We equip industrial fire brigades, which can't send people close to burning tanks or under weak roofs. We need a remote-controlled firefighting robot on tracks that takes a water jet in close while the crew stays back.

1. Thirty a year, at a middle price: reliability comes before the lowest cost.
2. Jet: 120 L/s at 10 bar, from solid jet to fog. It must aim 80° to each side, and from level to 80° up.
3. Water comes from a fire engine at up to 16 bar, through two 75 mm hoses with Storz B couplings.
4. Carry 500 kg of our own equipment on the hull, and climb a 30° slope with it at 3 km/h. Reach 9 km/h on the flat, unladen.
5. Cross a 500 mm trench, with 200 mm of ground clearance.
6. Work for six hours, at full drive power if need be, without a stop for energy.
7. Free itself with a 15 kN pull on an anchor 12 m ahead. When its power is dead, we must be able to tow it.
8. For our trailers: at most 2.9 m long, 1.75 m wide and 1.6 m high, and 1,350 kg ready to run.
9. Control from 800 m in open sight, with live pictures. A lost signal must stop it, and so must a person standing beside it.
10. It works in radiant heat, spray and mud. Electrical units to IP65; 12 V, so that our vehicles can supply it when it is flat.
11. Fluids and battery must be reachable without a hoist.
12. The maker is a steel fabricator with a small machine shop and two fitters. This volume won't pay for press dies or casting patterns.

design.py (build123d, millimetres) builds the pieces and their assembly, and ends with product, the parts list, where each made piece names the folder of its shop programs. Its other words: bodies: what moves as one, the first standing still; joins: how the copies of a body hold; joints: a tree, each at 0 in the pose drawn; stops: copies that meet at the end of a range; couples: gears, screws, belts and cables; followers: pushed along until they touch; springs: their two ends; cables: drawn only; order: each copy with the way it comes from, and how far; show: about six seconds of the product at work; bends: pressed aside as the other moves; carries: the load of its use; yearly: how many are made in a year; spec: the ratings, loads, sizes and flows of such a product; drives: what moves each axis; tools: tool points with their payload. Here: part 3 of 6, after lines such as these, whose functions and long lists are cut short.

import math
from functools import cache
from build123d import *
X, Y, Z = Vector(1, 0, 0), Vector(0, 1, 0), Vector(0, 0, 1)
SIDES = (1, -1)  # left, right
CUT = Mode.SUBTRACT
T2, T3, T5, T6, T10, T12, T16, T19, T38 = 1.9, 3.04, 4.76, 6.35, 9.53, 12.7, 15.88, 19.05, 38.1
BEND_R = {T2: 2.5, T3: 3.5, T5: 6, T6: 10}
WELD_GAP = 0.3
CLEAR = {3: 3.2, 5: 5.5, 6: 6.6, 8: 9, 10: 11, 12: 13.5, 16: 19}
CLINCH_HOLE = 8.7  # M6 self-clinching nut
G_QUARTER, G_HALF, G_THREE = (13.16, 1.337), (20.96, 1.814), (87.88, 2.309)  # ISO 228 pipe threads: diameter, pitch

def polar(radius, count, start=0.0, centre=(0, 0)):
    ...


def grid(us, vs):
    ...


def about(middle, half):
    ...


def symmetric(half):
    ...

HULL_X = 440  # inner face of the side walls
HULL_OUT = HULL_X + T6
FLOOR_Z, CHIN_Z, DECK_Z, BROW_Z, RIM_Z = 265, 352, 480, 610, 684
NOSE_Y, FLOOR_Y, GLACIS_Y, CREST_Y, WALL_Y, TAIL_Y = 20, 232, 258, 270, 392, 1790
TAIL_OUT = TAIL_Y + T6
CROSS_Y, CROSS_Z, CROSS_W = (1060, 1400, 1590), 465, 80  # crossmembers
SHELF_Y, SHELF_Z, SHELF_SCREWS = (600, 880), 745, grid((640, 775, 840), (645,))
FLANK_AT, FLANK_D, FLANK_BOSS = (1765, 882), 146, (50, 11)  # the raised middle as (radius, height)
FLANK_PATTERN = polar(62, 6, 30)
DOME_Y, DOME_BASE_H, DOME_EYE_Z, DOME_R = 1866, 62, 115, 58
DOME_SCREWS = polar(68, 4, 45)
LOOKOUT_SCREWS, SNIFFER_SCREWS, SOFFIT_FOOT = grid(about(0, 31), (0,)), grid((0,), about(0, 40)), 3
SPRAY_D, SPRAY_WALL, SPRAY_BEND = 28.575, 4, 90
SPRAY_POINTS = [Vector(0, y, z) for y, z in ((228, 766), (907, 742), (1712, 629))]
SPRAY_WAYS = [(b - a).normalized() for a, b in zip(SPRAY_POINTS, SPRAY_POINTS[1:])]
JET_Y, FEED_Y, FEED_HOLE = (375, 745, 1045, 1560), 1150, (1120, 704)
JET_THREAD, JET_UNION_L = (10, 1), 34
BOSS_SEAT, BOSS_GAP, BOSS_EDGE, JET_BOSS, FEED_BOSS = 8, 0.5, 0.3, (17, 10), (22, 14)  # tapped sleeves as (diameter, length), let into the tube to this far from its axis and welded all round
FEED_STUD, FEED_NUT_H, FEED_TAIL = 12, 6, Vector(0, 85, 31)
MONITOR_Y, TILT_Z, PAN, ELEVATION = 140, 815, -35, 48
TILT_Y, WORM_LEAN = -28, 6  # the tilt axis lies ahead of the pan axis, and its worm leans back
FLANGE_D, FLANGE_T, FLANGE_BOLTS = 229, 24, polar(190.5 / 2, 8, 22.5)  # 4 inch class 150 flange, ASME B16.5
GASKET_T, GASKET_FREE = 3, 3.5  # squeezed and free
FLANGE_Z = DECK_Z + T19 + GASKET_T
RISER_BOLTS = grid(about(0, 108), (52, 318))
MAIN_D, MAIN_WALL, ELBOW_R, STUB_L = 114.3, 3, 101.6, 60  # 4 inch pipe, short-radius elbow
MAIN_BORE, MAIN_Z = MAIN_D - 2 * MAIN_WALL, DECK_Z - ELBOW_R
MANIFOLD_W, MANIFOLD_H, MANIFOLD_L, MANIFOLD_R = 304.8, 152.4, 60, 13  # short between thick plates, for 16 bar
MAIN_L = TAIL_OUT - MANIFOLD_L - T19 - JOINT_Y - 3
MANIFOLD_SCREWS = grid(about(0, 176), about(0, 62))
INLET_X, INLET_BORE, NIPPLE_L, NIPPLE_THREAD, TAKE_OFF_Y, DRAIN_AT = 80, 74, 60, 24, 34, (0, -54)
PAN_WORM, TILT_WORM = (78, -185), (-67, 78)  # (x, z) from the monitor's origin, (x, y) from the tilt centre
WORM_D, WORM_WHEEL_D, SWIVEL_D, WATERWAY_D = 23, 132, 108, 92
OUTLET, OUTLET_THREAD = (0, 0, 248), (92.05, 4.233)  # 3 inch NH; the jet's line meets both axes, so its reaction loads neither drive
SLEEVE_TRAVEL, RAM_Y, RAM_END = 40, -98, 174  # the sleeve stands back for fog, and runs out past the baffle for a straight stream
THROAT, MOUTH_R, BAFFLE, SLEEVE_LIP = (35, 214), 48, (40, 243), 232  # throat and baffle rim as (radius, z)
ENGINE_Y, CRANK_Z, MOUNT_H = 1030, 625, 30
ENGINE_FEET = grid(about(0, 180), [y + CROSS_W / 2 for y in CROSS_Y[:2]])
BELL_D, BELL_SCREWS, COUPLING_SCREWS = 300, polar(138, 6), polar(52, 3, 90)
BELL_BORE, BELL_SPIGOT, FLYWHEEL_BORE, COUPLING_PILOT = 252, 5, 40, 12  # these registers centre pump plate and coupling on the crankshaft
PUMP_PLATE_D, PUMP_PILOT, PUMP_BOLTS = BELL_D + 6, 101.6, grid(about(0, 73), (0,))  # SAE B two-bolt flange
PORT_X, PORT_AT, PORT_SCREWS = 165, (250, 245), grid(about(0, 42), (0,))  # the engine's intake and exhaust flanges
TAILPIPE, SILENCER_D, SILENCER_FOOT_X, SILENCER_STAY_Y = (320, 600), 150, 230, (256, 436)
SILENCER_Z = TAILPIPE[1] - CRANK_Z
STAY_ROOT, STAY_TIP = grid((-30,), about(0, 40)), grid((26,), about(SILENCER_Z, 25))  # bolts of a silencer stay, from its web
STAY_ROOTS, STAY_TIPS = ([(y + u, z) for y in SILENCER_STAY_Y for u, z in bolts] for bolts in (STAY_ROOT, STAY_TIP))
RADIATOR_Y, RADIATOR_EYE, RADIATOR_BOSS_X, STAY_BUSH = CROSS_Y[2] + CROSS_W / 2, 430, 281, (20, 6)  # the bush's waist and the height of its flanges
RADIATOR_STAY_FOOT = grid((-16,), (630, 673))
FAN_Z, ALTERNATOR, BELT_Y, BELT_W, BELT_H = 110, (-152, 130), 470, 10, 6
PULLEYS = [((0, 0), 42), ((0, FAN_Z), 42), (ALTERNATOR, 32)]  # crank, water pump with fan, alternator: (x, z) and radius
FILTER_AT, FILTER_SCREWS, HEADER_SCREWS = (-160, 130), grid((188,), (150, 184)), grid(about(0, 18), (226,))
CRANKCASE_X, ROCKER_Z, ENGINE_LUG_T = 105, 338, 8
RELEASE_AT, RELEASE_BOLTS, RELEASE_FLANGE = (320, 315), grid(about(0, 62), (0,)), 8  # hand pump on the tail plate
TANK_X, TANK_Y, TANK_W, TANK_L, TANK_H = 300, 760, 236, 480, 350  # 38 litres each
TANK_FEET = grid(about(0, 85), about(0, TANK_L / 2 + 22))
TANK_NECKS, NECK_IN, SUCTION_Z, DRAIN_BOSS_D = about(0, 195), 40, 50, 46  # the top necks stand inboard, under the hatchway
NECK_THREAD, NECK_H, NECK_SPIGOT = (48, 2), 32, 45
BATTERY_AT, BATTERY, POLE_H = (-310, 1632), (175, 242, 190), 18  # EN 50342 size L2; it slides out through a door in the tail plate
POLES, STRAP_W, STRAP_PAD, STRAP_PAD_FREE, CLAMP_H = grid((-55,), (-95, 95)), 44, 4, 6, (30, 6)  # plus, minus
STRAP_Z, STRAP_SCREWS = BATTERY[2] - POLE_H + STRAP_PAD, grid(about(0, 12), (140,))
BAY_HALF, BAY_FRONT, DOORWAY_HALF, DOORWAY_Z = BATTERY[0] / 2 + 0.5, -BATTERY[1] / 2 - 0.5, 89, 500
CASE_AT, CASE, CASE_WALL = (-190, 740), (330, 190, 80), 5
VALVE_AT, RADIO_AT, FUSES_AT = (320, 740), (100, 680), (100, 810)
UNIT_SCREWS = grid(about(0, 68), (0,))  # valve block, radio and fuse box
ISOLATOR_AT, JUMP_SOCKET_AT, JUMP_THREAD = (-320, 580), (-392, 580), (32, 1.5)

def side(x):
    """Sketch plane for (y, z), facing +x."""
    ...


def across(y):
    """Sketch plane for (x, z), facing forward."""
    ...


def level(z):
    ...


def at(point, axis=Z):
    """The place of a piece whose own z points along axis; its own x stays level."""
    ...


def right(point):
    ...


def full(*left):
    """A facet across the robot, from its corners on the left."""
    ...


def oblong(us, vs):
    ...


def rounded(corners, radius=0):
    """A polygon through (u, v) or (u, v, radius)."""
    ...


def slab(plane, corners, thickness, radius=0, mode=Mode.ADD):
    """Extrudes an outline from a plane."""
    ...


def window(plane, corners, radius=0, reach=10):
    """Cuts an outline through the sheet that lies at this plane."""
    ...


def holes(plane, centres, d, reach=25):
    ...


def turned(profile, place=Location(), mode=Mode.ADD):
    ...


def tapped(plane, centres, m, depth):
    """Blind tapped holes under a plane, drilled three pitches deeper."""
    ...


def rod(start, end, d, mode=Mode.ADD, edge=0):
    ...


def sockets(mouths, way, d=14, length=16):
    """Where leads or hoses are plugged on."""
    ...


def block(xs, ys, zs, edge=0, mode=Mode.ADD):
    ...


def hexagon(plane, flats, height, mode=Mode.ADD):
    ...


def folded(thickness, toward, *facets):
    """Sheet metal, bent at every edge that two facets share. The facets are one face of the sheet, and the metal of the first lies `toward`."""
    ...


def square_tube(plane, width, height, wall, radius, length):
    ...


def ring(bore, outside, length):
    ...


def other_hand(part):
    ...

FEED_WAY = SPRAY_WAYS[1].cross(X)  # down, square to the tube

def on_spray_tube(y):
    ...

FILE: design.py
@cache
def make_left_spray_tube():
    with BuildPart() as tube:
        with BuildLine():
            FilletPolyline(*SPRAY_POINTS, radius=SPRAY_BEND)
        with BuildSketch(Plane(SPRAY_POINTS[0], -X, SPRAY_WAYS[0])):
            Circle(SPRAY_D / 2)
            Circle(SPRAY_D / 2 - SPRAY_WALL, mode=CUT)
        sweep()
        for y, way, (d, _) in (*((y, X, JET_BOSS) for y in JET_Y), (FEED_Y, FEED_WAY, FEED_BOSS)):
            r, tip = (d + BOSS_GAP) / 2, BOSS_SEAT - 0.6 * (d / 2 - BOSS_EDGE)  # the boss's edge sits in the drill's point
            turned([(0, tip), (r, tip + 0.6 * r), (r, SPRAY_D), (0, SPRAY_D)], at(on_spray_tube(y), way), CUT)
    return tube.part


def make_right_spray_tube():
    return other_hand(make_left_spray_tube())


def tube_boss(thread_d, d, length):
    with BuildPart() as boss:
        turned([(thread_d / 2, 0), (d / 2, 0, BOSS_EDGE), (d / 2, length, BOSS_EDGE), (thread_d / 2, length)])
    return boss.part


@cache
def make_jet_boss():
    return tube_boss(JET_THREAD[0], *JET_BOSS)


@cache
def make_feed_boss():
    return tube_boss(G_QUARTER[0], *FEED_BOSS)


@cache
def make_tube_plug():
    spigot = SPRAY_D / 2 - SPRAY_WALL - 0.15
    with BuildPart() as plug:
        turned([(0, -6), (14, -6, 2.5), (14, 0), (spigot, 0), (spigot, 8, 1), (0, 8)])
    return plug.part


@cache
def make_spray_jet():
    with BuildPart() as jet:
        turned([(0, -8), (JET_THREAD[0] / 2, -8, 0.5), (JET_THREAD[0] / 2, 0), (7.5, 0), (7.5, 15, 2.5), (0, 15)])
        hexagon(level(0), 19, 8)
        holes(level(0), [(0, 0)], 2.5)
    return jet.part


@cache
def make_jet_union():
    """Crimped on a nose jet's hose. The jet is screwed into it from outside, and clamps the brow."""
    with BuildPart() as union:
        hexagon(level(0), 17, 12)
        rod((0, 0, 10), (0, 0, JET_UNION_L), 13, edge=1)
        holes(level(0), [(0, 0)], JET_THREAD[0], 8)
        holes(level(0), [(0, 0)], 4, JET_UNION_L)
    return union.part


@cache
def make_feed_elbow():
    """Block elbow with an adjustable stud: its hose tail, along its own +y, is turned into line, and the nut locks it on the seal at z = 0."""
    z = FEED_TAIL.Z
    with BuildPart() as elbow:
        rod(Z * -FEED_STUD, Z * z, G_QUARTER[0])
        block((-15, 15), (-20, 20), (FEED_NUT_H + 3, z + 16), 2)
        hexagon(Plane((0, 20, z), X, Y), 22, 30)
        rod((0, 50, z), FEED_TAIL, 19)
        rod(Z * -FEED_STUD, Z * (z + 4), 8, CUT)
        rod(Z * z, FEED_TAIL, 7, CUT)
    return elbow.part


@cache
def make_feed_nut():
    with BuildPart() as piece:
        hexagon(level(0), 22, FEED_NUT_H)
        holes(level(0), [(0, 0)], G_QUARTER[0])
    return piece.part


# ---------------------------------------------------------------- cameras, sensors and controls on the hood

def make_dome_base():
    with BuildPart() as base:
        turned([(0, 0), (76, 0), (76, 4), (DOME_R + 3, 4), (DOME_R + 3, DOME_BASE_H - 6), (DOME_R + 4.5, DOME_BASE_H - 6, 1), (DOME_R + 4.5, DOME_BASE_H, 2),
                (20.1, DOME_BASE_H), (20.1, DOME_BASE_H - 20), (0, DOME_BASE_H - 20)])
        holes(level(0), DOME_SCREWS, CLEAR[6], 5)
    return base.part


def make_dome_head():
    with BuildPart() as head:
        with BuildSketch(Plane.XZ):
            add(rounded([(0, DOME_BASE_H - 19.8), (20, DOME_BASE_H - 19.8), (20, DOME_BASE_H + 0.5), (DOME_R, DOME_BASE_H + 0.5), (DOME_R, DOME_EYE_Z + DOME_R, DOME_R - 1), (0, DOME_EYE_Z + DOME_R)]))
        revolve(axis=Axis.Z)
        rod((-24.3, 0, DOME_EYE_Z), (24.3, 0, DOME_EYE_Z), 2 * DOME_R - 15, CUT)
        block((-24.3, 24.3), (-DOME_R, 0), (DOME_EYE_Z - 30, DOME_EYE_Z + 30), 0, CUT)  # window
        rod((-36, 0, DOME_EYE_Z), (36, 0, DOME_EYE_Z), 12.1, CUT)
    return head.part


def make_dome_eye():
    with BuildPart() as eye:
        rod((-24, 0, 0), (24, 0, 0), 2 * DOME_R - 16, edge=3)
        rod((-35.8, 0, 0), (35.8, 0, 0), 12)
        rod((0, -42, 0), (0, -DOME_R, 0), 38, CUT)
    return eye.part


def make_dome_lens():
    with BuildPart() as lens:
        turned([(0, 42), (19, 42), (19, 45), (10, 48), (0, 49)], at((0, 0, 0), -Y))
    return lens.part


def make_lookout_camera():
    """Hangs by its foot and looks ahead over the roof."""
    with BuildPart() as camera:
        slab(level(-SOFFIT_FOOT), oblong(about(0, 38), about(0, 9)), SOFFIT_FOOT, 6)
        holes(level(0), LOOKOUT_SCREWS, CLEAR[6])
        block((-12, 12), (-14, 30), (-18, 0))
        rod((0, -32, -38), (0, 36, -38), 48, edge=6)
        rod((0, -32, -38), (0, -28, -38), 30, CUT)
    return camera.part


def make_gas_sensor():
    with BuildPart() as sensor:
        slab(level(-SOFFIT_FOOT), oblong(about(0, 12), about(0, 48)), SOFFIT_FOOT, 6)
        holes(level(0), SNIFFER_SCREWS, CLEAR[6])
        slab(level(-24), oblong((-40, 40), (-28, 32)), 24, 8)
        for x in (-18, 18):
            rod((x, 0, -52), (x, 0, -20), 26, edge=3)
    return sensor.part


@cache
def make_rear_lamp():
    with BuildPart() as lamp:
        block((-34, 34), (-32, 36), (-44, 0), 7)
        block((-28, 28), (-66, 12), (-62, -40), 4)
        rod((0, -30, -88), (0, -30, -60), 50, edge=5)  # flasher
        holes(level(0), [(0, 0)], 6, 12)
        window(across(36), oblong((-27, 27), (-37, -16)), 5, 2)
    return lamp.part


@cache
def make_aerial():
    with BuildPart() as aerial:
        turned([(0, -14), (8, -14), (8, 0), (18, 0), (18, 12), (12, 75, 4), (0, 75)])
    return aerial.part


def make_stop_button_body():
    with BuildPart() as body:  # 22 mm panel unit with two contact blocks
        turned([(0, -13), (11, -13), (11, 0), (14.75, 0), (14.75, 11, 1), (9.15, 11), (9.15, 5.2), (0, 5.2)])
    return body.part


def make_stop_button_head():
    with BuildPart() as head:
        turned([(0, 10.2), (9, 10.2), (9, 20), (20, 20, 1.5), (20, 39, 7), (0, 39)])
    return head.part


def make_stop_button_contacts():
    with BuildPart() as contacts:
        block((-14.75, 14.75), (-14.75, 14.75), (-19, -13))
        block((-10, 10), (-19, 19), (-47, -19))
    return contacts.part


# ---------------------------------------------------------------- water main

def make_riser_flange():
    with BuildPart() as flange:
        slab(level(0), oblong(about(0, 128), (NOSE_Y + 4 - MONITOR_Y, 200)), T19, 22)
        holes(level(0), [(0, 0)], MAIN_BORE)
        holes(level(0), FLANGE_BOLTS, 16)
        holes(level(0), [(x, y - MONITOR_Y) for x, y in RISER_BOLTS], CLEAR[12])
    return flange.part


def make_flange_gasket():
    with BuildPart() as gasket:
        turned(oblong((MAIN_D / 2, FLANGE_D / 2), about(GASKET_T / 2, GASKET_FREE / 2)))
        holes(level(0), FLANGE_BOLTS, CLEAR[16])
    return gasket.part


def make_riser_elbow():
    with BuildPart() as elbow:
        with BuildSketch():
            Circle(MAIN_D / 2)
            Circle(MAIN_BORE / 2, mode=CUT)
        revolve(axis=Axis((0, ELBOW_R, 0), X), revolution_arc=90)
    return elbow.part


def make_riser_stub():
    return ring(MAIN_BORE, MAIN_D, STUB_L)


def make_water_main():
    return ring(MAIN_BORE, MAIN_D, MAIN_L)


def make_pipe_coupling():
    with BuildPart() as coupling:
        turned([(MAIN_D / 2, -47), (68, -47, 4), (68, 47, 4), (MAIN_D / 2, 47)])
        block((64, 88), (-28, 28), (-40, 40), 6)  # lock bars
    return coupling.part


def make_manifold_box():
    with BuildPart() as box:
        square_tube(level(0), MANIFOLD_W, MANIFOLD_H, T6, MANIFOLD_R, MANIFOLD_L)
        holes(side(MANIFOLD_W / 2), [(0, TAKE_OFF_Y)], G_HALF[0])
    return box.part


def make_manifold_front():
    with BuildPart() as plate:
        with BuildSketch():
            RectangleRounded(MANIFOLD_W - 6, MANIFOLD_H - 6, MANIFOLD_R - 3)
            Circle(MAIN_BORE / 2, mode=CUT)
        extrude(amount=T19)
    return plate.part


def make_manifold_back():
    with BuildPart() as plate:  # hose drag passes through it into the tail plate
        with BuildSketch():
            RectangleRounded(384, 196, 15)
        extrude(amount=T19)
        holes(level(0), grid(about(0, INLET_X), (0,)), INLET_BORE)
        holes(level(0), MANIFOLD_SCREWS, CLEAR[10])
        holes(level(0), [DRAIN_AT], G_HALF[0])
    return plate.part


@cache
def make_inlet_nipple():
    major, root = G_THREE[0] / 2, NIPPLE_L - NIPPLE_THREAD
    with BuildPart() as nipple:  # G3 for the hose couplings
        turned([(INLET_BORE / 2, 0, 0.5), (46, 0, 2), (46, root - 6), (major - 1.9, root - 6), (major - 1.9, root), (major, root), (major, NIPPLE_L, 1.8), (INLET_BORE / 2, NIPPLE_L, 0.5)])
    return nipple.part


@cache
def make_hose_coupling():
    with BuildPart() as coupling:  # Storz B
        turned([(G_THREE[0] / 2, -20), (52, -20, 2), (52, 30), (63, 34), (63, 58, 2), (45, 58), (45, 46), (INLET_BORE / 2 - 2, 46), (INLET_BORE / 2 - 2, 0), (G_THREE[0] / 2, 0)])
        for s in SIDES:
            block((-12, 12), (s * 48, s * 57), (56, 74), 2)  # claws
    return coupling.part


def make_drain_plug():
    with BuildPart() as plug:  # DIN 910
        turned([(0, -14), (G_HALF[0] / 2, -14, 1), (G_HALF[0] / 2, 0), (13, 0), (13, 4), (0, 4)])
        hexagon(level(4), 19, 8)
    return plug.part


SPRAY_COIL, SPRAY_PORTS = Vector(0, 62, 55), [Vector(x, 32, z) for x, z in ((-10, 134), (10, 90), (10, 134), (10, 112))]  # left and right tube, nose jets
UNION_FACE, UNION_NUT = 22, (12, 30)  # from the manifold


def make_valve_nipple():
    with BuildPart() as nipple:
        turned([(0, -10), (G_HALF[0] / 2, -10, 1), (G_HALF[0] / 2, UNION_FACE, 1), (0, UNION_FACE)])
        hexagon(level(0), 30, 10)
        holes(level(0), [(0, 0)], 11)
    return nipple.part


def make_valve_nut():
    """Only this swivel nut turns when the valve is fitted."""
    with BuildPart() as piece:
        hexagon(level(UNION_NUT[0]), 27, UNION_NUT[1] - UNION_NUT[0])
        holes(level(0), [(0, 0)], G_HALF[0], UNION_FACE + 4)
        holes(level(UNION_FACE), [(0, 0)], 15.2)
    return piece.part


def make_spray_valve():
    with BuildPart() as valve:  # sealing collar, strainer, solenoid valve and outlet block
        turned([(0, UNION_FACE), (9, UNION_FACE), (9, UNION_FACE + 4), (7.5, UNION_FACE + 4), (7.5, 36), (0, 36)])
        block((-22, 22), (-20, 20), (33, 150), 4)
        rod((0, 18, 55), SPRAY_COIL, 36, edge=3)
        sockets(SPRAY_PORTS, Y, 15)
    return valve.part


# ---------------------------------------------------------------- monitor; its origin lies on the pan axis, level with the tilt axis

FOOT_Z = FLANGE_Z - TILT_Z
TILT_CENTRE = Pos(0, TILT_Y, 0)
TILT_GEAR, OUTLET_SWIVEL = TILT_CENTRE * Rot(-WORM_LEAN, 0, 0), at((TILT_WORM[0], 0, 0), -X)
PAN_SWIVEL, TILT_SWIVEL = at((0, 0, PAN_WORM[1])), TILT_CENTRE * OUTLET_SWIVEL  # at the worm wheels, z downstream
PAN_SHAFT, TILT_SHAFT = at((PAN_WORM[0], 0, PAN_WORM[1]), -Y), TILT_GEAR * Pos(*TILT_WORM)  # z toward the hand wheels
SWIVEL_ROOM = [(0, -34), (SWIVEL_D / 2 + 0.1, -34), (SWIVEL_D / 2 + 0.1, -30.5), (SWIVEL_D / 2 + 3.3, -30.5), (SWIVEL_D / 2 + 3.3, -26), (SWIVEL_D / 2 + 0.1, -26), (SWIVEL_D / 2 + 0.1, -21),
               (63, -21), (63, -10), (WORM_WHEEL_D / 2 + 1.5, -10), (WORM_WHEEL_D / 2 + 1.5, 10), (SWIVEL_D / 2 + 0.1, 10), (SWIVEL_D / 2 + 0.1, 70), (0, 70)]  # seal groove, race and gear room
CONTROL_UNIT_SCREWS, PAN_MOTOR_SCREWS = grid(about(0, 35), (PAN_WORM[1] - 5,)), grid((0,), about(0, 19))
PAN_MOTOR_SEAT = Plane((PAN_WORM[0], 45, PAN_WORM[1]), X, Y)
MONITOR_PLUGS = [Vector(96, -104, PAN_WORM[1] + z) for z in (14, -12)]
WORM_ROOM = [(0, -45), (6.05, -45), (6.05, -22.2), (WORM_D / 2 + 1.5, -22.2), (WORM_D / 2 + 1.5, 22.2), (6.05, 22.2), (6.05, 110), (0, 110)]


def plug_heads(*places):
    """Ball plugs and grease nipples round the pan axis, as (angle, radius, z)."""
    for angle, radius, z in places:
        way = X.rotate(Axis.Z, angle)
        hexagon(Plane(way * (radius - 2) + Z * z, Z, way), 11, 6)
        rod(way * radius + Z * z, way * (radius + 9) + Z * z, 6, edge=1.5)


def make_monitor_base():
    z = PAN_WORM[1]
    with BuildPart() as base:
        turned([(0, FOOT_Z), (FLANGE_D / 2, FOOT_Z), (FLANGE_D / 2, FOOT_Z + FLANGE_T, 2), (70, FOOT_Z + FLANGE_T), (62, FOOT_Z + 34), (62, z - 60), (68, z - 56), (68, z - 30), (77, z - 22),
                (77, z + 22), (66, z + 32), (66, z + 58, 2), (0, z + 58)])
        turned([(0, -45), (42, -45), (42, -25, 6), (26, -5), (24, 44, 4), (0, 44)], PAN_SHAFT)  # worm housing
        block((-45, 45), (-84, -60), (z - 25, z + 15))  # pad for the control unit
        plug_heads((-17, 66, z + 38), (-10, 68, z - 50))
        turned([(0, FOOT_Z), (51, FOOT_Z), (WATERWAY_D / 2, z - 50), (WATERWAY_D / 2, z), (0, z)], mode=CUT)
        turned(SWIVEL_ROOM, PAN_SWIVEL, CUT)
        turned(WORM_ROOM, PAN_SHAFT, CUT)
        add(make_pan_motor(), mode=CUT)
        holes(level(FOOT_Z), FLANGE_BOLTS, CLEAR[16])
        tapped(across(-84), CONTROL_UNIT_SCREWS, 5, 13)
        tapped(PAN_MOTOR_SEAT, PAN_MOTOR_SCREWS, 5, 14)
    return base.part


def make_pan_motor():
    with BuildPart() as motor:
        turned([(0, -45), (38, -45, 8), (38, -88), (0, -88)], PAN_SHAFT)
        fillet(motor.edges().filter_by(GeomType.CIRCLE).sort_by(Axis.Y)[-1], 14)
        holes(PAN_MOTOR_SEAT, PAN_MOTOR_SCREWS, CLEAR[5], 50)
    return motor.part


def make_monitor_control_unit():
    z = PAN_WORM[1]
    with BuildPart() as unit:
        block((-68, 72), (-128, -84), (z - 46, z + 36), 5)
        sockets(MONITOR_PLUGS, X, 20, 26)
        holes(across(-106), CONTROL_UNIT_SCREWS, CLEAR[5])
    return unit.part


def hand_worm(length, wheel_d):
    """A worm with its shaft and its wheel for turning by hand."""
    with BuildPart() as worm:
        turned([(0, -44.8), (6, -44.8), (6, -22), (WORM_D / 2, -22), (WORM_D / 2, 22), (6, 22), (6, length), (wheel_d / 2, length, 2), (wheel_d / 2, length + 12, 2), (0, length + 12)])
        holes(level(length + 6), polar(0.56 * wheel_d, 8), 0.24 * wheel_d, 7)
    return worm.part


def make_pan_worm():
    return hand_worm(50, 44)


def make_tilt_worm():
    return hand_worm(118, 100)


@cache
def make_worm_wheel_key():
    with BuildPart() as key:
        block(about(SWIVEL_D / 2, 3), about(0, 5), about(0, 9))
    return key.part


@cache
def make_worm_wheel():
    with BuildPart() as gear:
        turned([(SWIVEL_D / 2, -9), (WORM_WHEEL_D / 2, -9, 2), (WORM_WHEEL_D / 2, 9, 2), (SWIVEL_D / 2, 9)])
        add(make_worm_wheel_key(), mode=CUT)
    return gear.part


@cache
def make_swivel_seal():
    with BuildPart() as seal:
        with Locations((0, 0, -28.25)):
            Torus(SWIVEL_D / 2 + 1.65, 2)
    return seal.part

def race(*radii):
    with BuildPart() as piece:  # the balls are left out
        turned(oblong(radii, (-21, -10)))
    return piece.part


def make_inner_race():
    return race(SWIVEL_D / 2, 58.4)


def make_outer_race():
    return race(58.5, 63)


def neck(radius):
    """The turret's waterway leans forward and toward the cover before it turns into the tilt swivel."""
    return Solid.make_loft([Wire.make_circle(radius, Plane((x, TILT_Y * share, z))) for x, share, z in ((0, 0, -106), (5, 0.1, -88), (18, 0.5, -60), (27, 0.9, -30), (28, 1, 0))])


def make_monitor_turret():
    z = PAN_WORM[1]
    with BuildPart() as turret:
        turned([(0, z - 33.8), (SWIVEL_D / 2, z - 33.8, 1), (SWIVEL_D / 2, z + 58.5), (68, z + 58.5), (68, z + 72, 3), (60, z + 72), (60, -100, 3), (0, -100)])
        add(neck(54))
        turned([(0, -158), (36, -158), (54, -146), (62, -124), (62, -40), (74, -26), (74, 16, 3), (0, 16)], TILT_SWIVEL)
        turned([(0, -45), (18, -45), (18, 70, 3), (0, 70)], TILT_SHAFT)
        plug_heads((38, 68, z + 65), (-85, 68, z + 65))
        add(PAN_SWIVEL * make_worm_wheel_key(), mode=CUT)
        rod((0, 0, z - 40), (0, 0, -105), WATERWAY_D + 1, CUT)
        add(neck(WATERWAY_D / 2), mode=CUT)
        turned([(0, -151), (33, -151), (48, -141), (53, -122), (53, -50), (WATERWAY_D / 2, -38), (WATERWAY_D / 2, 0), (0, 0)], TILT_SWIVEL, CUT)
        turned(SWIVEL_ROOM, TILT_SWIVEL, CUT)
        turned(WORM_ROOM, TILT_SHAFT, CUT)
    return turret.part


def make_tilt_motor():
    x, y = TILT_WORM
    with BuildPart() as motor:
        block((x - 14, x + 22), (y - 10, y + 34), (-70, -45))
        rod((x + 20, y + 16, -38), (60, y + 16, -38), 46, edge=4)
    return motor.part


def make_monitor_cover():
    outline = [(-104, -68, 26), (122, -74, 26), (122, 72, 30), (30, 88, 60), (-96, 90, 40), (-112, 0, 120)]
    inset = lambda share: [(share * y, share * z, r * share) for y, z, r in outline]
    with BuildPart() as cover:
        slab(side(62), outline, 38)  # lid
        fillet(cover.faces().sort_by(Axis.X)[-1].edges(), 18)
        slab(side(60), inset(0.985), 2)  # seam
        slab(side(-83), outline, 143)
        block((-70, 56), (-62, 22), (60, 102), 13)  # boss over the position sensor
        block((-82, 80), (24, 104), (-88, -60), 6)  # sump of the tilt motor
        block((-25, 45), (-113, -100), (-56, 22), 2)  # front plate
        slab(side(-80), inset(0.96), 171, mode=CUT)
        rod((-84, TILT_Y, 0), (-36, TILT_Y, 0), 148, CUT)
        rod((12, -8, -90), (12, -8, -50), 128, CUT)
        turned([(0, -45), (18.2, -45), (18.2, 70), (7, 70), (7, 110), (0, 110)], TILT_SHAFT, CUT)
        add(TILT_GEAR * make_tilt_motor(), mode=CUT)
    return cover.part


def outlet_bend(wall=0, past=0):
    """The cast bend from the tilt swivel round to the outlet, flattened to swing clear of the brow; with a wall, its waterway."""
    # centre, turn of the bend, its lean, and the half depth and half width of each section
    sections = [((past - 88, 0, 0), 0, 12, 54, 54), ((-120, -2, 16), 36, 12, 51, 55), ((-133, -9, 52), 75, 12, 42, 56), ((-127, -21, 106), 106, 6, 39, 58),
                ((-82, -20, 154), 141, 0, 42, 57), ((-20, -9, 188), 126, 0, 47, 52), (Vector(OUTLET) + Z * (past - 6), 90, 0, 44, 44)]
    return Solid.make_loft([Pos(centre) * Rot(lean, turn - 90, 0) * Rot(0, 0, 90) * Wire([Edge.make_ellipse(wide - wall, deep - wall)]) for centre, turn, lean, deep, wide in sections])


GAUGE_FOOT = (OUTLET[0], OUTLET[1] + 52, OUTLET[2] - 22)


def make_monitor_outlet():
    x, y, z = OUTLET
    with BuildPart() as outlet:
        add(outlet_bend())
        rod((x, y + 30, GAUGE_FOOT[2]), GAUGE_FOOT, 20)
        rod((x - 25, y + 10, z - 84), (x - 25, y + 48, z - 84), 26, edge=4)  # drain boss
        add(outlet_bend(8, 2), mode=CUT)
        turned([(WATERWAY_D / 2 - 1, -33.8), (SWIVEL_D / 2, -33.8, 1), (SWIVEL_D / 2, 17), (60, 17), (60, 23, 2), (WATERWAY_D / 2 - 1, 23)], OUTLET_SWIVEL)
        add(OUTLET_SWIVEL * make_worm_wheel_key(), mode=CUT)
        turned([(35, -8), (48, -8), (48, 0), (OUTLET_THREAD[0] / 2, 0), (OUTLET_THREAD[0] / 2, 24, 2), (35, 24)], at(OUTLET))
        rod(GAUGE_FOOT, Vector(GAUGE_FOOT) - Y * 9, 9.73, CUT)
    return outlet.part


def make_pressure_gauge():
    with BuildPart() as gauge:  # G1/8 stem
        rod((0, 0, -8), (0, 0, 0), 9.73)
        hexagon(level(0), 14, 6)
        rod((0, -14, 25), (0, 14, 25), 42, edge=2)
        rod((0, 12, 25), (0, 14, 25), 36, CUT)
    return gauge.part


def make_nozzle_body():
    (throat_r, throat_z), (rim_r, rim_z), stem = THROAT, BAFFLE, 8
    mouth = throat_z + MOUTH_R - throat_r
    with BuildPart() as body:
        turned([(OUTLET_THREAD[0] / 2, 0), (52, 0, 2), (52, mouth), (MOUTH_R, mouth), THROAT, (throat_r, 24), (OUTLET_THREAD[0] / 2, 24)])
        with Locations((0, 0, 21)), PolarLocations(53, 6):
            Box(6, 10, 34)  # spanner ribs of the coupling
        block((-36, 36), (-2, 2), (90, 130))  # vane that carries the stem
        turned([(0, 80), (stem, 90), (stem, rim_z - rim_r + stem), BAFFLE, (rim_r, 258, 4), (14, 258), (14, 268, 3), (0, 268)])  # stem and baffle
        block((-14, 14), (RAM_Y - 8, -50), (2, 16))  # actuator bracket
    return body.part


def make_nozzle_sleeve():
    with BuildPart() as sleeve:
        turned([(52.1, 44), (59, 44, 2), (59, 128), (62, 130), (62, 153), (78, 165), (78, 191), (80, 191), (74, 253, 1.5), (70, 253), (67, 244), (52.1, SLEEVE_LIP)])
        with Locations((0, 0, 251)), PolarLocations(68, 12):
            Box(24, 14, 20, mode=CUT)  # fog teeth
        with Locations((0, 0, 66)), PolarLocations(59, 2, 25):
            Box(6, 22, 14, mode=CUT)  # cam pockets
        with Locations((0, 0, 218)), PolarLocations(78, 2, -32):
            Cylinder(6, 10, rotation=(0, 90, 0), mode=CUT)  # set screws of the bumper
    return sleeve.part


def make_nozzle_band():
    with BuildPart() as band:
        turned(oblong((78, 82), (170, 190)))
        block((-9, 9), (RAM_Y - 10, -80), (RAM_END, 190), 2)
    return band.part


def make_nozzle_actuator():
    with BuildPart() as actuator:
        block((-12, 12), about(RAM_Y, 8), (16, 50))
        rod((-34, RAM_Y - 2, 73), (44, RAM_Y - 2, 73), 62, edge=7)
        turned([(0, 80), (14, 80), (14, 146, 2), (10.5, 146), (10.5, RAM_END - 0.5), (0, RAM_END - 0.5)], Pos(0, RAM_Y, 0))
        rod((0, RAM_Y, 92), (0, RAM_Y, RAM_END), 16.1, CUT)
    return actuator.part


def make_nozzle_ram():
    with BuildPart() as ram:
        rod((0, RAM_Y, 94), (0, RAM_Y, RAM_END), 16)
    return ram.part


# ---------------------------------------------------------------- power pack
# The engine's origin lies on its crankshaft, in the face of the flywheel housing.

FOOT_T = 8
ENGINE_FOOT_Z = CROSS_Z + MOUNT_H - CRANK_Z
COOLANT_PORTS = [Vector(0, 470, 318), Vector(-110, 490, -124)]
FUEL_PORTS = [Vector(168, 138, 100), Vector(138, 138, 130)]  # into the feed pump, and the leak-off
FILTER_PORTS = [Vector(FILTER_AT[0] + u, FILTER_AT[1] - 52, 185) for u in (-14, 14)]
HEADER_PORTS, RADIATOR_VENT, FILL_PORT = [Vector(0, 392, 402), Vector(60, 392, 362)], Vector(0, -36, 518), Vector(60, 445, 186)
SPEED_PLUGS = [Vector(130, 212, 175), Vector(0, 20, 176)]  # the governor's actuator, and the pickup at the starter ring
STARTER_POSTS = [Vector(x, 272, z) for x, z in ((-140, 10), (-158, 5))]  # two lugs on its plus terminal
ALTERNATOR_POST, EARTH_POSTS = Vector(-178, 323, 135), [Vector(-117, y, -55) for y in (147, 310, 340)]  # fuse box, jump socket, battery
ENGINE_PLUGS = [Vector(x, 88, 250) for x in (-50, 50)]  # senders, governor and stop solenoid; glow plugs and starter solenoid
COOLER_PORTS = [Vector(232, -60, z) for z in (478, 36)]


def make_engine():
    port_y, port_z = PORT_AT
    with BuildPart() as engine:
        turned([(0, 0), (BELL_D / 2, 0), (BELL_D / 2, 70), (125, 88), (0, 88)], at((0, 0, 0), Y))  # flywheel housing
        block(about(0, CRANKCASE_X), (80, 425), (-100, 215), 14)  # crankcase
        block((-92, 92), (125, 355), (-172, -80), 20)  # sump
        rod((81, 230, -172), (81, 230, -140), 32, edge=2)
        hexagon(Plane((81, 230, -180)), 17, 10)  # drain plug, over the belly hatch and beside the water main
        block((-90, 90), (100, 410), (195, 288), 8)  # head
        block((-58, 58), (112, 398), (265, ROCKER_Z), 18)  # rocker cover
        rod((0, 160, 330), (0, 160, 356), 40, edge=4)  # oil filler
        block((-95, 95), (410, 455), (-70, 170), 14)  # gear case
        rod((0, 450, FAN_Z), (0, BELT_Y - 10, FAN_Z), 70)  # water pump
        rod((0, 433, 160), (0, 433, 342), 40, edge=4)  # thermostat housing
        slab(across(476), [(-134, -144), (-94, -144), (-48, -40), (-88, -40)], 24, 12)  # coolant inlet
        sockets(COOLANT_PORTS, Y, 28, 30)
        rod((ALTERNATOR[0], 335, ALTERNATOR[1]), (ALTERNATOR[0], BELT_Y - 10, ALTERNATOR[1]), 112, edge=14)
        rod((-138, 86, 20), (-138, 260, 20), 78, edge=8)  # starter
        block((100, 150), (150, 290), (60, 150), 8)  # injection pump with its stop solenoid
        rod((145, 182, 100), (186, 182, 100), 56, edge=5)  # feed pump
        rod((130, 222, 172), (130, 290, 172), 48, edge=4)  # speed actuator
        sockets([SPEED_PLUGS[1], FILL_PORT], Z, 16, 30)
        rod((100, 350, 30), (185, 350, 30), 72, edge=8)  # oil filter
        sockets(STARTER_POSTS, Y, 12)
        sockets([*FUEL_PORTS, *ENGINE_PLUGS, SPEED_PLUGS[0], ALTERNATOR_POST], -Y, length=20)
        sockets(EARTH_POSTS, -X)
        for y in (170, 250, 330):
            rod((74, y, 280), (74, y, 322), 18)  # injectors
        for s in SIDES:  # exhaust and intake manifolds
            block((s * 85, s * 135), (130, 370), about(port_z, 24), 12)
            rod((s * 120, port_y, port_z), (s * (PORT_X - 5), port_y, port_z), 46)
            slab(side(s * (PORT_X - 8) - 8), oblong(about(port_y, 54), about(port_z, 28)), 16, 14)
            holes(side(s * PORT_X), [(port_y + u, port_z + v) for u, v in PORT_SCREWS], 8, 16)
        for x, y in ENGINE_FEET:
            s, y = math.copysign(1, x), y - ENGINE_Y
            slab(across(y + 28), [(s * 90, -40), (s * 90, ENGINE_FOOT_Z), (x + s * 28, ENGINE_FOOT_Z), (x + s * 28, ENGINE_FOOT_Z + FOOT_T), (x - s * 36, ENGINE_FOOT_Z + FOOT_T)], 56)
            holes(level(ENGINE_FOOT_Z), [(x, y)], CLEAR[10], 10)
        rod((0, 0, 0), (0, 68, 0), BELL_BORE, CUT)
        rod((0, 0, 0), (0, 460, 0), 50.1, CUT)
        holes(across(BELT_Y), [centre for centre, _ in PULLEYS[1:]], 17.1, 50)
        tapped(across(0), BELL_SCREWS, 8, 16)
        holes(side(-CRANKCASE_X), FILTER_SCREWS, 8, 16)
        holes(level(ROCKER_Z), HEADER_SCREWS, 8, 16)
        tapped(side(CRANKCASE_X), STAY_ROOTS, 8, 16)
    return engine.part


def belt_section(radius, depth):
    """A Z-section belt, or its groove, under a rim of this radius."""
    narrow = BELT_W / 2 - depth * math.tan(math.radians(18))
    return [(radius, -BELT_W / 2), (radius, BELT_W / 2), (radius - depth, narrow), (radius - depth, -narrow)]


def pulley(centre, radius):
    """On the shaft of water pump or alternator."""
    place = at((centre[0], BELT_Y, centre[1]), Y)
    turned([(0, -49.8), (8.5, -49.8), (8.5, -9.8), (radius, -9.8, 1), (radius, 9, 1), (0, 9)], place)
    turned(belt_section(radius, BELT_H + 3), place, CUT)


def make_engine_fan():
    with BuildPart() as fan:
        pulley(*PULLEYS[1])
        rod((0, BELT_Y, FAN_Z), (0, 520, FAN_Z), 50)
        rod((0, 515, FAN_Z), (0, 550, FAN_Z), 84, edge=5)
        with Locations(at((0, 535, FAN_Z), Y)), PolarLocations(98, 6):
            Box(120, 62, 3, rotation=(25, 0, 0))
    return fan.part


def make_alternator_pulley():
    with BuildPart() as piece:
        pulley(*PULLEYS[2])
    return piece.part


def make_fan_belt():
    pairs = list(zip(PULLEYS, PULLEYS[1:] + PULLEYS[:1]))
    leaves = [math.atan2(b[1] - a[1], b[0] - a[0]) - math.acos((r - q) / math.dist(a, b)) for (a, r), (b, q) in pairs]
    with BuildPart() as belt:
        for ((a, r), (b, q)), on, off in zip(pairs, leaves[-1:] + leaves, leaves):
            centre, out = Vector(a[0], BELT_Y, a[1]), Vector(math.cos(off), 0, math.sin(off))
            plane = Plane(centre, out, out.cross(Y))
            slab(plane, belt_section(r, BELT_H), math.sqrt(math.dist(a, b) ** 2 - (r - q) ** 2))
            revolve(plane * rounded(belt_section(r, BELT_H)), Axis(centre, Y), math.degrees((off - on) % math.tau))
    return belt.part


def make_fuel_filter():
    with BuildPart() as piece:  # water bowl with its drain, element, head and hand primer
        turned([(0, 68), (7, 68), (7, 78), (32, 78, 8), (32, 105), (38, 105, 3), (38, 200, 4), (15, 200), (15, 222, 3), (0, 222)], Pos(*FILTER_AT))
        block((FILTER_AT[0], -CRANKCASE_X - 1), about(FILTER_AT[1], 22), (170, 195))
        slab(side(-CRANKCASE_X - ENGINE_LUG_T), oblong((100, 202), (136, 198)), ENGINE_LUG_T, 6)
        holes(side(-CRANKCASE_X), FILTER_SCREWS, CLEAR[8])
        sockets(FILTER_PORTS, -Y, length=22)
    return piece.part


def make_header_tank():
    """The highest point of the cooling circuit, under the roof hatch."""
    with BuildPart() as tank:
        block((-85, 85), (250, 380), (ROCKER_Z + 6, 420), 10)
        slab(level(ROCKER_Z), oblong(about(0, 32), (212, 360)), ENGINE_LUG_T, 6)
        rod((0, 305, 415), (0, 305, 442), 56, edge=4)  # pressure cap
        sockets(HEADER_PORTS, Y)
        holes(level(ROCKER_Z), HEADER_SCREWS, CLEAR[8])
    return tank.part


def make_engine_crank():
    radius = PULLEYS[0][1]
    with BuildPart() as crank:
        turned([(0, 45), (FLYWHEEL_BORE / 2, 45), (FLYWHEEL_BORE / 2, 30), (122, 30, 2), (122, 67.5), (25, 67.5), (25, 455.5), (radius, 455.5), (radius, 484, 2), (0, 484)], at((0, 0, 0), Y))
        turned(belt_section(radius, BELT_H + 3), at(Y * BELT_Y, Y), CUT)
        tapped(across(30), COUPLING_SCREWS, 8, 16)
    return crank.part


def pump_shaft_section(play=0.0):
    """The SAE B spline, drawn as a rounded rectangle."""
    return oblong(about(0, 11 + play), about(0, 9 + play))


def make_pump_coupling():
    pilot, end = (FLYWHEEL_BORE - 0.03) / 2, 30 + COUPLING_PILOT
    with BuildPart() as coupling:
        turned([(0, 2), (28, 2, 2), (28, 18), (66, 18, 2), (66, 30), (pilot, 30), (pilot, end, 1), (0, end)], at((0, 0, 0), Y))
        window(across(0), pump_shaft_section(0.03), 6, end)
        holes(across(30), COUPLING_SCREWS, CLEAR[8])
    return coupling.part


def make_pump_plate():
    """Its spigot, the face behind it and the pump's pilot bore are turned in one chucking."""
    hole, spigot, rim = PUMP_PILOT / 2, (BELL_BORE - 0.08) / 2, PUMP_PLATE_D / 2
    with BuildPart() as plate:
        turned([(hole, -BELL_SPIGOT, 0.5), (spigot, -BELL_SPIGOT, 1), (spigot, 0), (rim, 0), (rim, T12), (hole, T12, 1)])
        holes(level(0), BELL_SCREWS, CLEAR[8])
        holes(level(0), PUMP_BOLTS, 12)
    return plate.part


PUMP_SECTIONS, PUMP_FLANGE = {1: -125, -1: -265}, 14  # the middle of the section that feeds each side
PUMP_PORTS = {s: [Vector(s * 105, y - 45, z) for z in (20, -20)] for s, y in PUMP_SECTIONS.items()}  # G1/2
PUMP_PLUGS = {s: Vector(0, y + 38, 80) for s, y in PUMP_SECTIONS.items()}
PUMP_DRAINS = {s: Vector(s * 26, -372, -14) for s in SIDES}  # G1/4
CHARGE_PORT, SUCTION_PORT, CASE_PORT, BYPASS_PORT = Vector(0, -372, 24), Vector(0, -343, -60), Vector(30, -40, 62), Vector(30, -125, -78)


def make_pump():
    """Tandem swash-plate pump; its origin is the middle of its flange face."""
    with BuildPart() as pump:
        rod((0, 9, 0), (0, 0, 0), PUMP_PILOT - 0.05)
        slab(across(0), [(-100, 0, 16), (0, -76, 58), (100, 0, 16), (0, 76, 58)], PUMP_FLANGE)
        rod((0, -10, 0), (0, -360, 0), 96, edge=4)  # the charge pump sits at the free end
        for s, y in PUMP_SECTIONS.items():
            block((-68, 68), about(y, 62), (-66, 62), 14)
            block((-34, 34), about(y, 26), (55, 98), 4)  # servo valve
            rod((-84, y, 80), (84, y, 80), 34, edge=3)  # its two coils
            for port in PUMP_PORTS[s]:
                rod((s * 60, y, port.Z), (port.X + s * 18, y, port.Z), 30, edge=3)  # elbows
            sockets(PUMP_PORTS[s], -Y, 26, 45)
        sockets(PUMP_PLUGS.values(), Y)
        sockets([*PUMP_DRAINS.values(), CHARGE_PORT], -Y, 17)
        sockets([SUCTION_PORT], -Z, 25, 30)
        sockets([BYPASS_PORT], -Z)
        sockets([CASE_PORT], Z, 22, 50)
        holes(across(0), PUMP_BOLTS, CLEAR[12], PUMP_FLANGE)
        rod((0, 10, 0), (0, -330, 0), 26.1, CUT)
        for y in PUMP_SECTIONS.values():
            rod((0, y - 25.2, 0), (0, y + 25.2, 0), 68, CUT)
    return pump.part


def make_pump_shaft():
    with BuildPart() as shaft:
        rod((0, 12, 0), (0, -329.8, 0), 26)
        slab(across(44), pump_shaft_section(), 32, 6)
        for y in PUMP_SECTIONS.values():
            rod((0, y - 25, 0), (0, y + 25, 0), 64)  # cylinder blocks
    return shaft.part


@cache
def make_engine_mount():
    with BuildPart() as mount:
        turned([(0, -28), (5, -28, 1), (5, 0), (25, 0), (25, MOUNT_H), (5, MOUNT_H), (5, MOUNT_H - 9), (0, MOUNT_H - 9)])
    return mount.part


def port_flange(s):
    slab(side(s * (PORT_X + 4) - 4), oblong(about(PORT_AT[0], 54), about(PORT_AT[1], 28)), 8, 14)
    holes(side(s * PORT_X), [(PORT_AT[0] + u, PORT_AT[1] + v) for u, v in PORT_SCREWS], CLEAR[8], 9)


def make_silencer():
    """It stands on two stays from the crankcase; a bellows takes up the downpipe's growth."""
    (y, z), x, low = PORT_AT, TAILPIPE[0], SILENCER_Z
    with BuildPart() as silencer:
        with BuildLine():
            FilletPolyline((PORT_X + 4, y, z), (x, y, z), (x, y, low), radius=70)
        with BuildSketch(Plane((PORT_X + 4, y, z), Y, X)):
            Circle(21)
        sweep()
        port_flange(1)
        for high in range(70, 160, 10):
            rod((x, y, high), (x, y, high + 6), 56, edge=2.5)
        rod((x, y - 80, low), (x, y + 295, low), SILENCER_D, edge=20)
        for foot, _ in STAY_TIPS[::2]:
            block((SILENCER_FOOT_X, x), about(foot, 13), about(low, 37))
            rod((x, foot - 13, low), (x, foot + 13, low), SILENCER_D + 4)
        tapped(side(SILENCER_FOOT_X).location * Rot(180, 0, 0), [(u, -v) for u, v in STAY_TIPS], 8, 12)
        rod((x, y + 285, low), (x, TAIL_OUT + 30 - ENGINE_Y, low), 42)
        rod((x, y + 340, low), (x, TAIL_OUT + 30 - ENGINE_Y, low), 38, CUT)
    return silencer.part


@cache
def make_silencer_stay():
    root, tip = [(CRANKCASE_X, z) for z in about(0, 52)], [(SILENCER_FOOT_X - T6, z) for z in about(SILENCER_Z, 37)]
    lines = [[(x, y, z) for x, z in edge] for edge, y in ((root, -46), (root, 0), (tip, 0), (tip, 42))]
    with BuildPart() as stay:
        folded(T6, X, *(a + b[::-1] for a, b in zip(lines, lines[1:])))
        holes(side(CRANKCASE_X), STAY_ROOT, CLEAR[8])
        holes(side(SILENCER_FOOT_X), STAY_TIP, CLEAR[8])
    return stay.part


def make_air_cleaner():
    (y, z), x = PORT_AT, -320
    with BuildPart() as cleaner:
        port_flange(-1)
        rod((-PORT_X - 4, y, z), (x, y, z), 46)
        turned([(0, -190), (28, -190), (28, -150), (66, -150, 8), (66, 70), (71, 70), (71, 120, 10), (0, 120)], at((x, y, z), Y))
    return cleaner.part


RADIATOR_BOSSES = [Plane((s * RADIATOR_BOSS_X, 0, RADIATOR_EYE), Y, X * s) for s in SIDES]


def make_radiator():
    """Water and oil cores side by side; its origin lies between its feet."""
    fan = CRANK_Z + FAN_Z - CROSS_Z
    with BuildPart() as radiator:
        block((-250, 250), (-26, 26), (50, 460))
        for zs in ((10, 60), (450, 505)):
            block((-256, 256), (-34, 34), zs, 10)
        for s in SIDES:
            block((s * 243, s * 257), (-34.5, 34.5), (30, 485))  # side channels
        with Locations((0, 26, 255)), GridLocations(20, 0, 24, 1):
            Box(10, 16, 380, mode=CUT)
        turned(oblong((170, 174), (20, 75)), at((0, 0, fan), -Y))  # fan ring
        rod((0, 0, 500), (0, 0, 528), 30, edge=3)
        sockets([RADIATOR_VENT], -Y, 10, 30)
        sockets([Vector(p.X, -60, p.Z + CRANK_Z - CROSS_Z) for p in COOLANT_PORTS], -Y, 28, 30)
        sockets(COOLER_PORTS, -Y, 22, 30)
        for x, _ in ENGINE_FEET[::2]:
            rod((x, 0, 0), (x, 0, 12), 44)  # rubber pads
            tapped(Plane((x, 0, 0), X, -Z), [(0, 0)], 10, 14)
        for boss in RADIATOR_BOSSES:
            turned([(0, -30), (22, -30), (16, 0), (0, 0)], boss.location)
            tapped(boss, [(0, 0)], 8, 20)
    return radiator.part


@cache
def make_radiator_stay():
    """From the top of a side channel down to the tail plate."""
    back, low, high, y, z = TAIL_Y - T5, RADIATOR_STAY_FOOT[0][1] - 11, RIM_Z, RADIATOR_Y, CROSS_Z + RADIATOR_EYE
    web = [(back, low), (back, high), (back - 12, high), (y + 16, z + 24), (y - 10, z + 24), (y - 26, z - 2), (back - 55, low)]
    with BuildPart() as stay:
        folded(T5, X, [(0, *corner) for corner in web], [(0, back, low), (0, back, high), (-28, back, high), (-28, back, low)])
        holes(side(0), [(y, z)], STAY_BUSH[0])
        holes(across(TAIL_Y), RADIATOR_STAY_FOOT, CLEAR[8])
    return stay.part


STAY_BUSH_L = T5 + 2 * STAY_BUSH[1]


@cache
def make_stay_bush():
    waist, flange = STAY_BUSH[0] / 2, STAY_BUSH[1]
    with BuildPart() as bush:  # rubber and steel sleeve as one
        turned([(4.25, 0), (15, 0, 2), (15, flange), (waist, flange), (waist, flange + T5), (15, flange + T5), (15, STAY_BUSH_L, 2), (4.25, STAY_BUSH_L)])
    return bush.part


@cache
def make_tank_trough():
    x, top, relief = TANK_W / 2, TANK_H - T3, BEND_R[T3]
    wall = [Vector(x, y, z) for y, z in ((-TANK_L / 2, 0), (TANK_L / 2, 0), (TANK_L / 2, top), (-TANK_L / 2, top))]
    with BuildPart() as trough:
        folded(T3, Z, full(*wall[:2]), map(right, wall))
        fillet(trough.edges().filter_by(Axis.X).group_by(Axis.Z)[-1], relief)
        holes(side(-x), [(0, SUCTION_Z)], NECK_SPIGOT + WELD_GAP)
        holes(level(0), [(0, 0)], 24)
    return trough.part


@cache
def make_drain_boss():
    return ring(G_HALF[0], DRAIN_BOSS_D, T12)


@cache
def make_tank_plug():
    with BuildPart() as plug:  # DIN 908
        turned([(0, -14), (G_HALF[0] / 2, -14, 1), (G_HALF[0] / 2, 0), (13, 0), (13, 4), (0, 4)])
        hexagon(level(-3), 10, 7, CUT)
    return plug.part


@cache
def make_tank_side():
    with BuildPart() as plate:
        slab(side(TANK_W / 2), symmetric([(TANK_L / 2, 0), (TANK_L / 2, TANK_H - T3, BEND_R[T3])]), T3)
    return plate.part


@cache
def make_tank_saddle():
    x, y = TANK_W / 2 + 5, TANK_L / 2
    line = [(x, -y - 38, 0), (x, -y, 0), (x, -y, TANK_H - T3), (x, y, TANK_H - T3), (x, y, 0), (x, y + 38, 0)]
    with BuildPart() as saddle:
        folded(T3, Z, *(full(a, b) for a, b in zip(line, line[1:])))
        holes(level(0), TANK_FEET, CLEAR[6])
        holes(level(TANK_H), grid((-NECK_IN,), TANK_NECKS), NECK_SPIGOT + WELD_GAP)
    return saddle.part


@cache
def make_tank_neck():
    major = NECK_THREAD[0] / 2
    with BuildPart() as piece:
        turned([(18, -T3), (NECK_SPIGOT / 2, -T3, 0.5), (NECK_SPIGOT / 2, 0), (26, 0), (26, NECK_H - 18), (major - 1.6, NECK_H - 18), (major - 1.6, NECK_H - 14), (major, NECK_H - 14), (major, NECK_H, 1.5), (18, NECK_H, 0.5)])
    return piece.part


def neck_cap(top):
    """What screws onto a tank neck; z = 0 is the neck's mouth."""
    with BuildPart() as cap:
        turned([(0, 0), (NECK_THREAD[0] / 2, 0), (NECK_THREAD[0] / 2, -12), (30, -12, 1), *top])
    return cap.part


@cache
def make_filler_cap():
    return neck_cap([(30, 18, 4), (0, 18)])


@cache
def make_suction_union():
    return neck_cap([(30, 6, 2), (18, 6), (18, 40, 3), (0, 40)])


def make_return_filter():
    return neck_cap([(30, 8), (46, 12), (46, 130, 8), (0, 130)])


def make_fuel_sender():
    return neck_cap([(30, 10, 2), (18, 10), (18, 34, 2), (0, 34)])


ELBOW_TAIL, ELBOW_BREATHER, ELBOW_RETURN = Vector(0, 70, 32), Vector(0, 45, 66), Vector(0, 0, 92)
SPOUT = [Vector(24, 0, 0), Vector(80, -68, -36)]  # from the filler's flange, down toward the tank
SPOUT_WAY, SPOUT_BREATHER = (SPOUT[1] - SPOUT[0]).normalized(), Vector(24, -46, 18)


def make_filler_elbow():
    with BuildPart() as elbow:
        add(neck_cap([(30, 6, 2), (25, 6), (25, 78, 4), (0, 78)]))
        sockets([ELBOW_TAIL], Y, 38, 60)
        sockets([ELBOW_BREATHER], Y, 12, 30)
        sockets([ELBOW_RETURN], Z, 12)
        rod((0, 0, 0), (0, 0, 52), 36, CUT)
        rod(Z * ELBOW_TAIL.Z, ELBOW_TAIL, 33, CUT)
    return elbow.part


def make_fuel_filler():
    with BuildPart() as filler:
        turned([(0, -36), (42, -36, 6), (42, 0), (FLANK_D / 2, 0), (FLANK_D / 2, T6, 1), (0, T6)], at((0, 0, 0), -X))
        rod(*SPOUT, 38)
        sockets([SPOUT_BREATHER], -Y, 12, 26)
        turned([(0, -32), (38, -32, 6), (38, T6), (0, T6)], at((0, 0, 0), -X), CUT)
        rod(*SPOUT, 33, CUT)
        holes(side(0), FLANK_PATTERN, CLEAR[6], 8)
    return filler.part


def make_fuel_cap():
    with BuildPart() as cap:
        turned([(0, -4), (38, -4, 1), (38, T6), (FLANK_BOSS[0], T6), (*FLANK_BOSS, 2), (0, FLANK_BOSS[1])], at((0, 0, 0), -X))
        block((-FLANK_BOSS[1] - 12, -T6), about(0, 6), about(0, 36), 3)  # grip
    return cap.part


RELEASE_PORTS = [Vector(x, -26, 0) for x in (-25, 0, 25)]  # suction, tow bypass, brakes


def make_release_pump():
    """With the engine dead, a few strokes lift the brakes and open the pumps' bypass; its knob lets them set again."""
    with BuildPart() as pump:
        slab(across(RELEASE_FLANGE), oblong(about(0, 76), about(0, 30)), RELEASE_FLANGE, 8)
        block(about(0, 44), (2, 58), about(0, 28), 4)
        rod((12, 34, 20), (12, 34, 75), 34, edge=3)
        rod((12, 34, 70), (12, 34, 215), 16, edge=3)  # lever, one with the body
        rod((-22, 50, 0), (-22, 76, 0), 28, edge=3)
        sockets(RELEASE_PORTS, -Y, length=28)
        holes(across(0), RELEASE_BOLTS, CLEAR[8])
    return pump.part


def make_battery():
    w, length, h = BATTERY
    with BuildPart() as battery:
        slab(level(0), oblong(about(0, w / 2), about(0, length / 2)), h - POLE_H, 6)
        chamfer(battery.edges().group_by(Axis.Z)[-1], 3)
        for x, y in POLES:
            rod((x, y, h - 20), (x, y, h), 18)
    return battery.part


def pole_clamp(height):
    """With its insulating cover; z = 0 is the top of the pole."""
    with BuildPart() as clamp:
        block((-15, 15), (-15, 15), (-15, height), 3)
        rod((0, 0, -15), (0, 0, 0), 18, CUT)
    return clamp.part


def make_strap_pad():
    with BuildPart() as pad:
        block(about(0, 20), about(0, 75), about(STRAP_Z - STRAP_PAD / 2, STRAP_PAD_FREE / 2))
    return pad.part


def make_battery_strap():
    """Its tongue goes through the box's front wall, and its foot is screwed down just inside the door."""
    line = [(STRAP_W / 2, y, z) for y, z in ((BAY_FRONT - T5 - 12, STRAP_Z), (-BAY_FRONT, STRAP_Z), (-BAY_FRONT, 0), (STRAP_SCREWS[0][1] + 12, 0))]
    with BuildPart() as strap:
        folded(T3, Z, *(full(a, b) for a, b in zip(line, line[1:])))
        chamfer(strap.edges().filter_by(Axis.Z).group_by(Axis.Y)[0], 8)
        holes(level(0), STRAP_SCREWS, CLEAR[6])
    return strap.part


JUMP_POSTS = [Vector(x, 0, -58) for x in (11, -11)]  # plus, minus


def make_jump_socket():
    with BuildPart() as socket:  # the cap is one with the body
        turned([(0, -42), (22, -42, 3), (22, 0), (JUMP_THREAD[0] / 2, 0), (JUMP_THREAD[0] / 2, 18), (14, 18), (14, 20), (15, 20), (15, 36, 2), (0, 36)])
        sockets(JUMP_POSTS, -Z, 10, 18)
    return socket.part


def make_isolator():
    with BuildPart() as switch:
        turned([(0, -50), (30, -50, 4), (30, 0), (11, 0), (11, 18), (0, 18)])
        block((-10, 10), (-4, 4), (14, 46), 2)  # the key, one with the body
        for x in (-15, 15):
            rod((x, 0, -68), (x, 0, -48), 10)
    return switch.part


def make_shelf():
    top = [Vector(HULL_X, y, SHELF_Z) for y in SHELF_Y]
    leg = top + [Vector(HULL_X, y, SHELF_SCREWS[0][1] - 15) for y in reversed(SHELF_Y)]
    with BuildPart() as shelf:
        folded(T3, -Z, full(*top), leg, map(right, leg))
        holes(side(0), SHELF_SCREWS, CLINCH_HOLE, HULL_OUT)
        holes(level(SHELF_Z), SHELF_UNIT_SCREWS, CLINCH_HOLE)
    return shelf.part


CASE_FEET = grid(about(0, CASE[0] / 2 + 12), about(0, 60))
SHELF_UNIT_SCREWS = [(x + u, y + v) for (x, y), pattern in ((CASE_AT, CASE_FEET), (VALVE_AT, UNIT_SCREWS), (RADIO_AT, UNIT_SCREWS), (FUSES_AT, UNIT_SCREWS)) for u, v in pattern]
UNIT_FOOT = 4
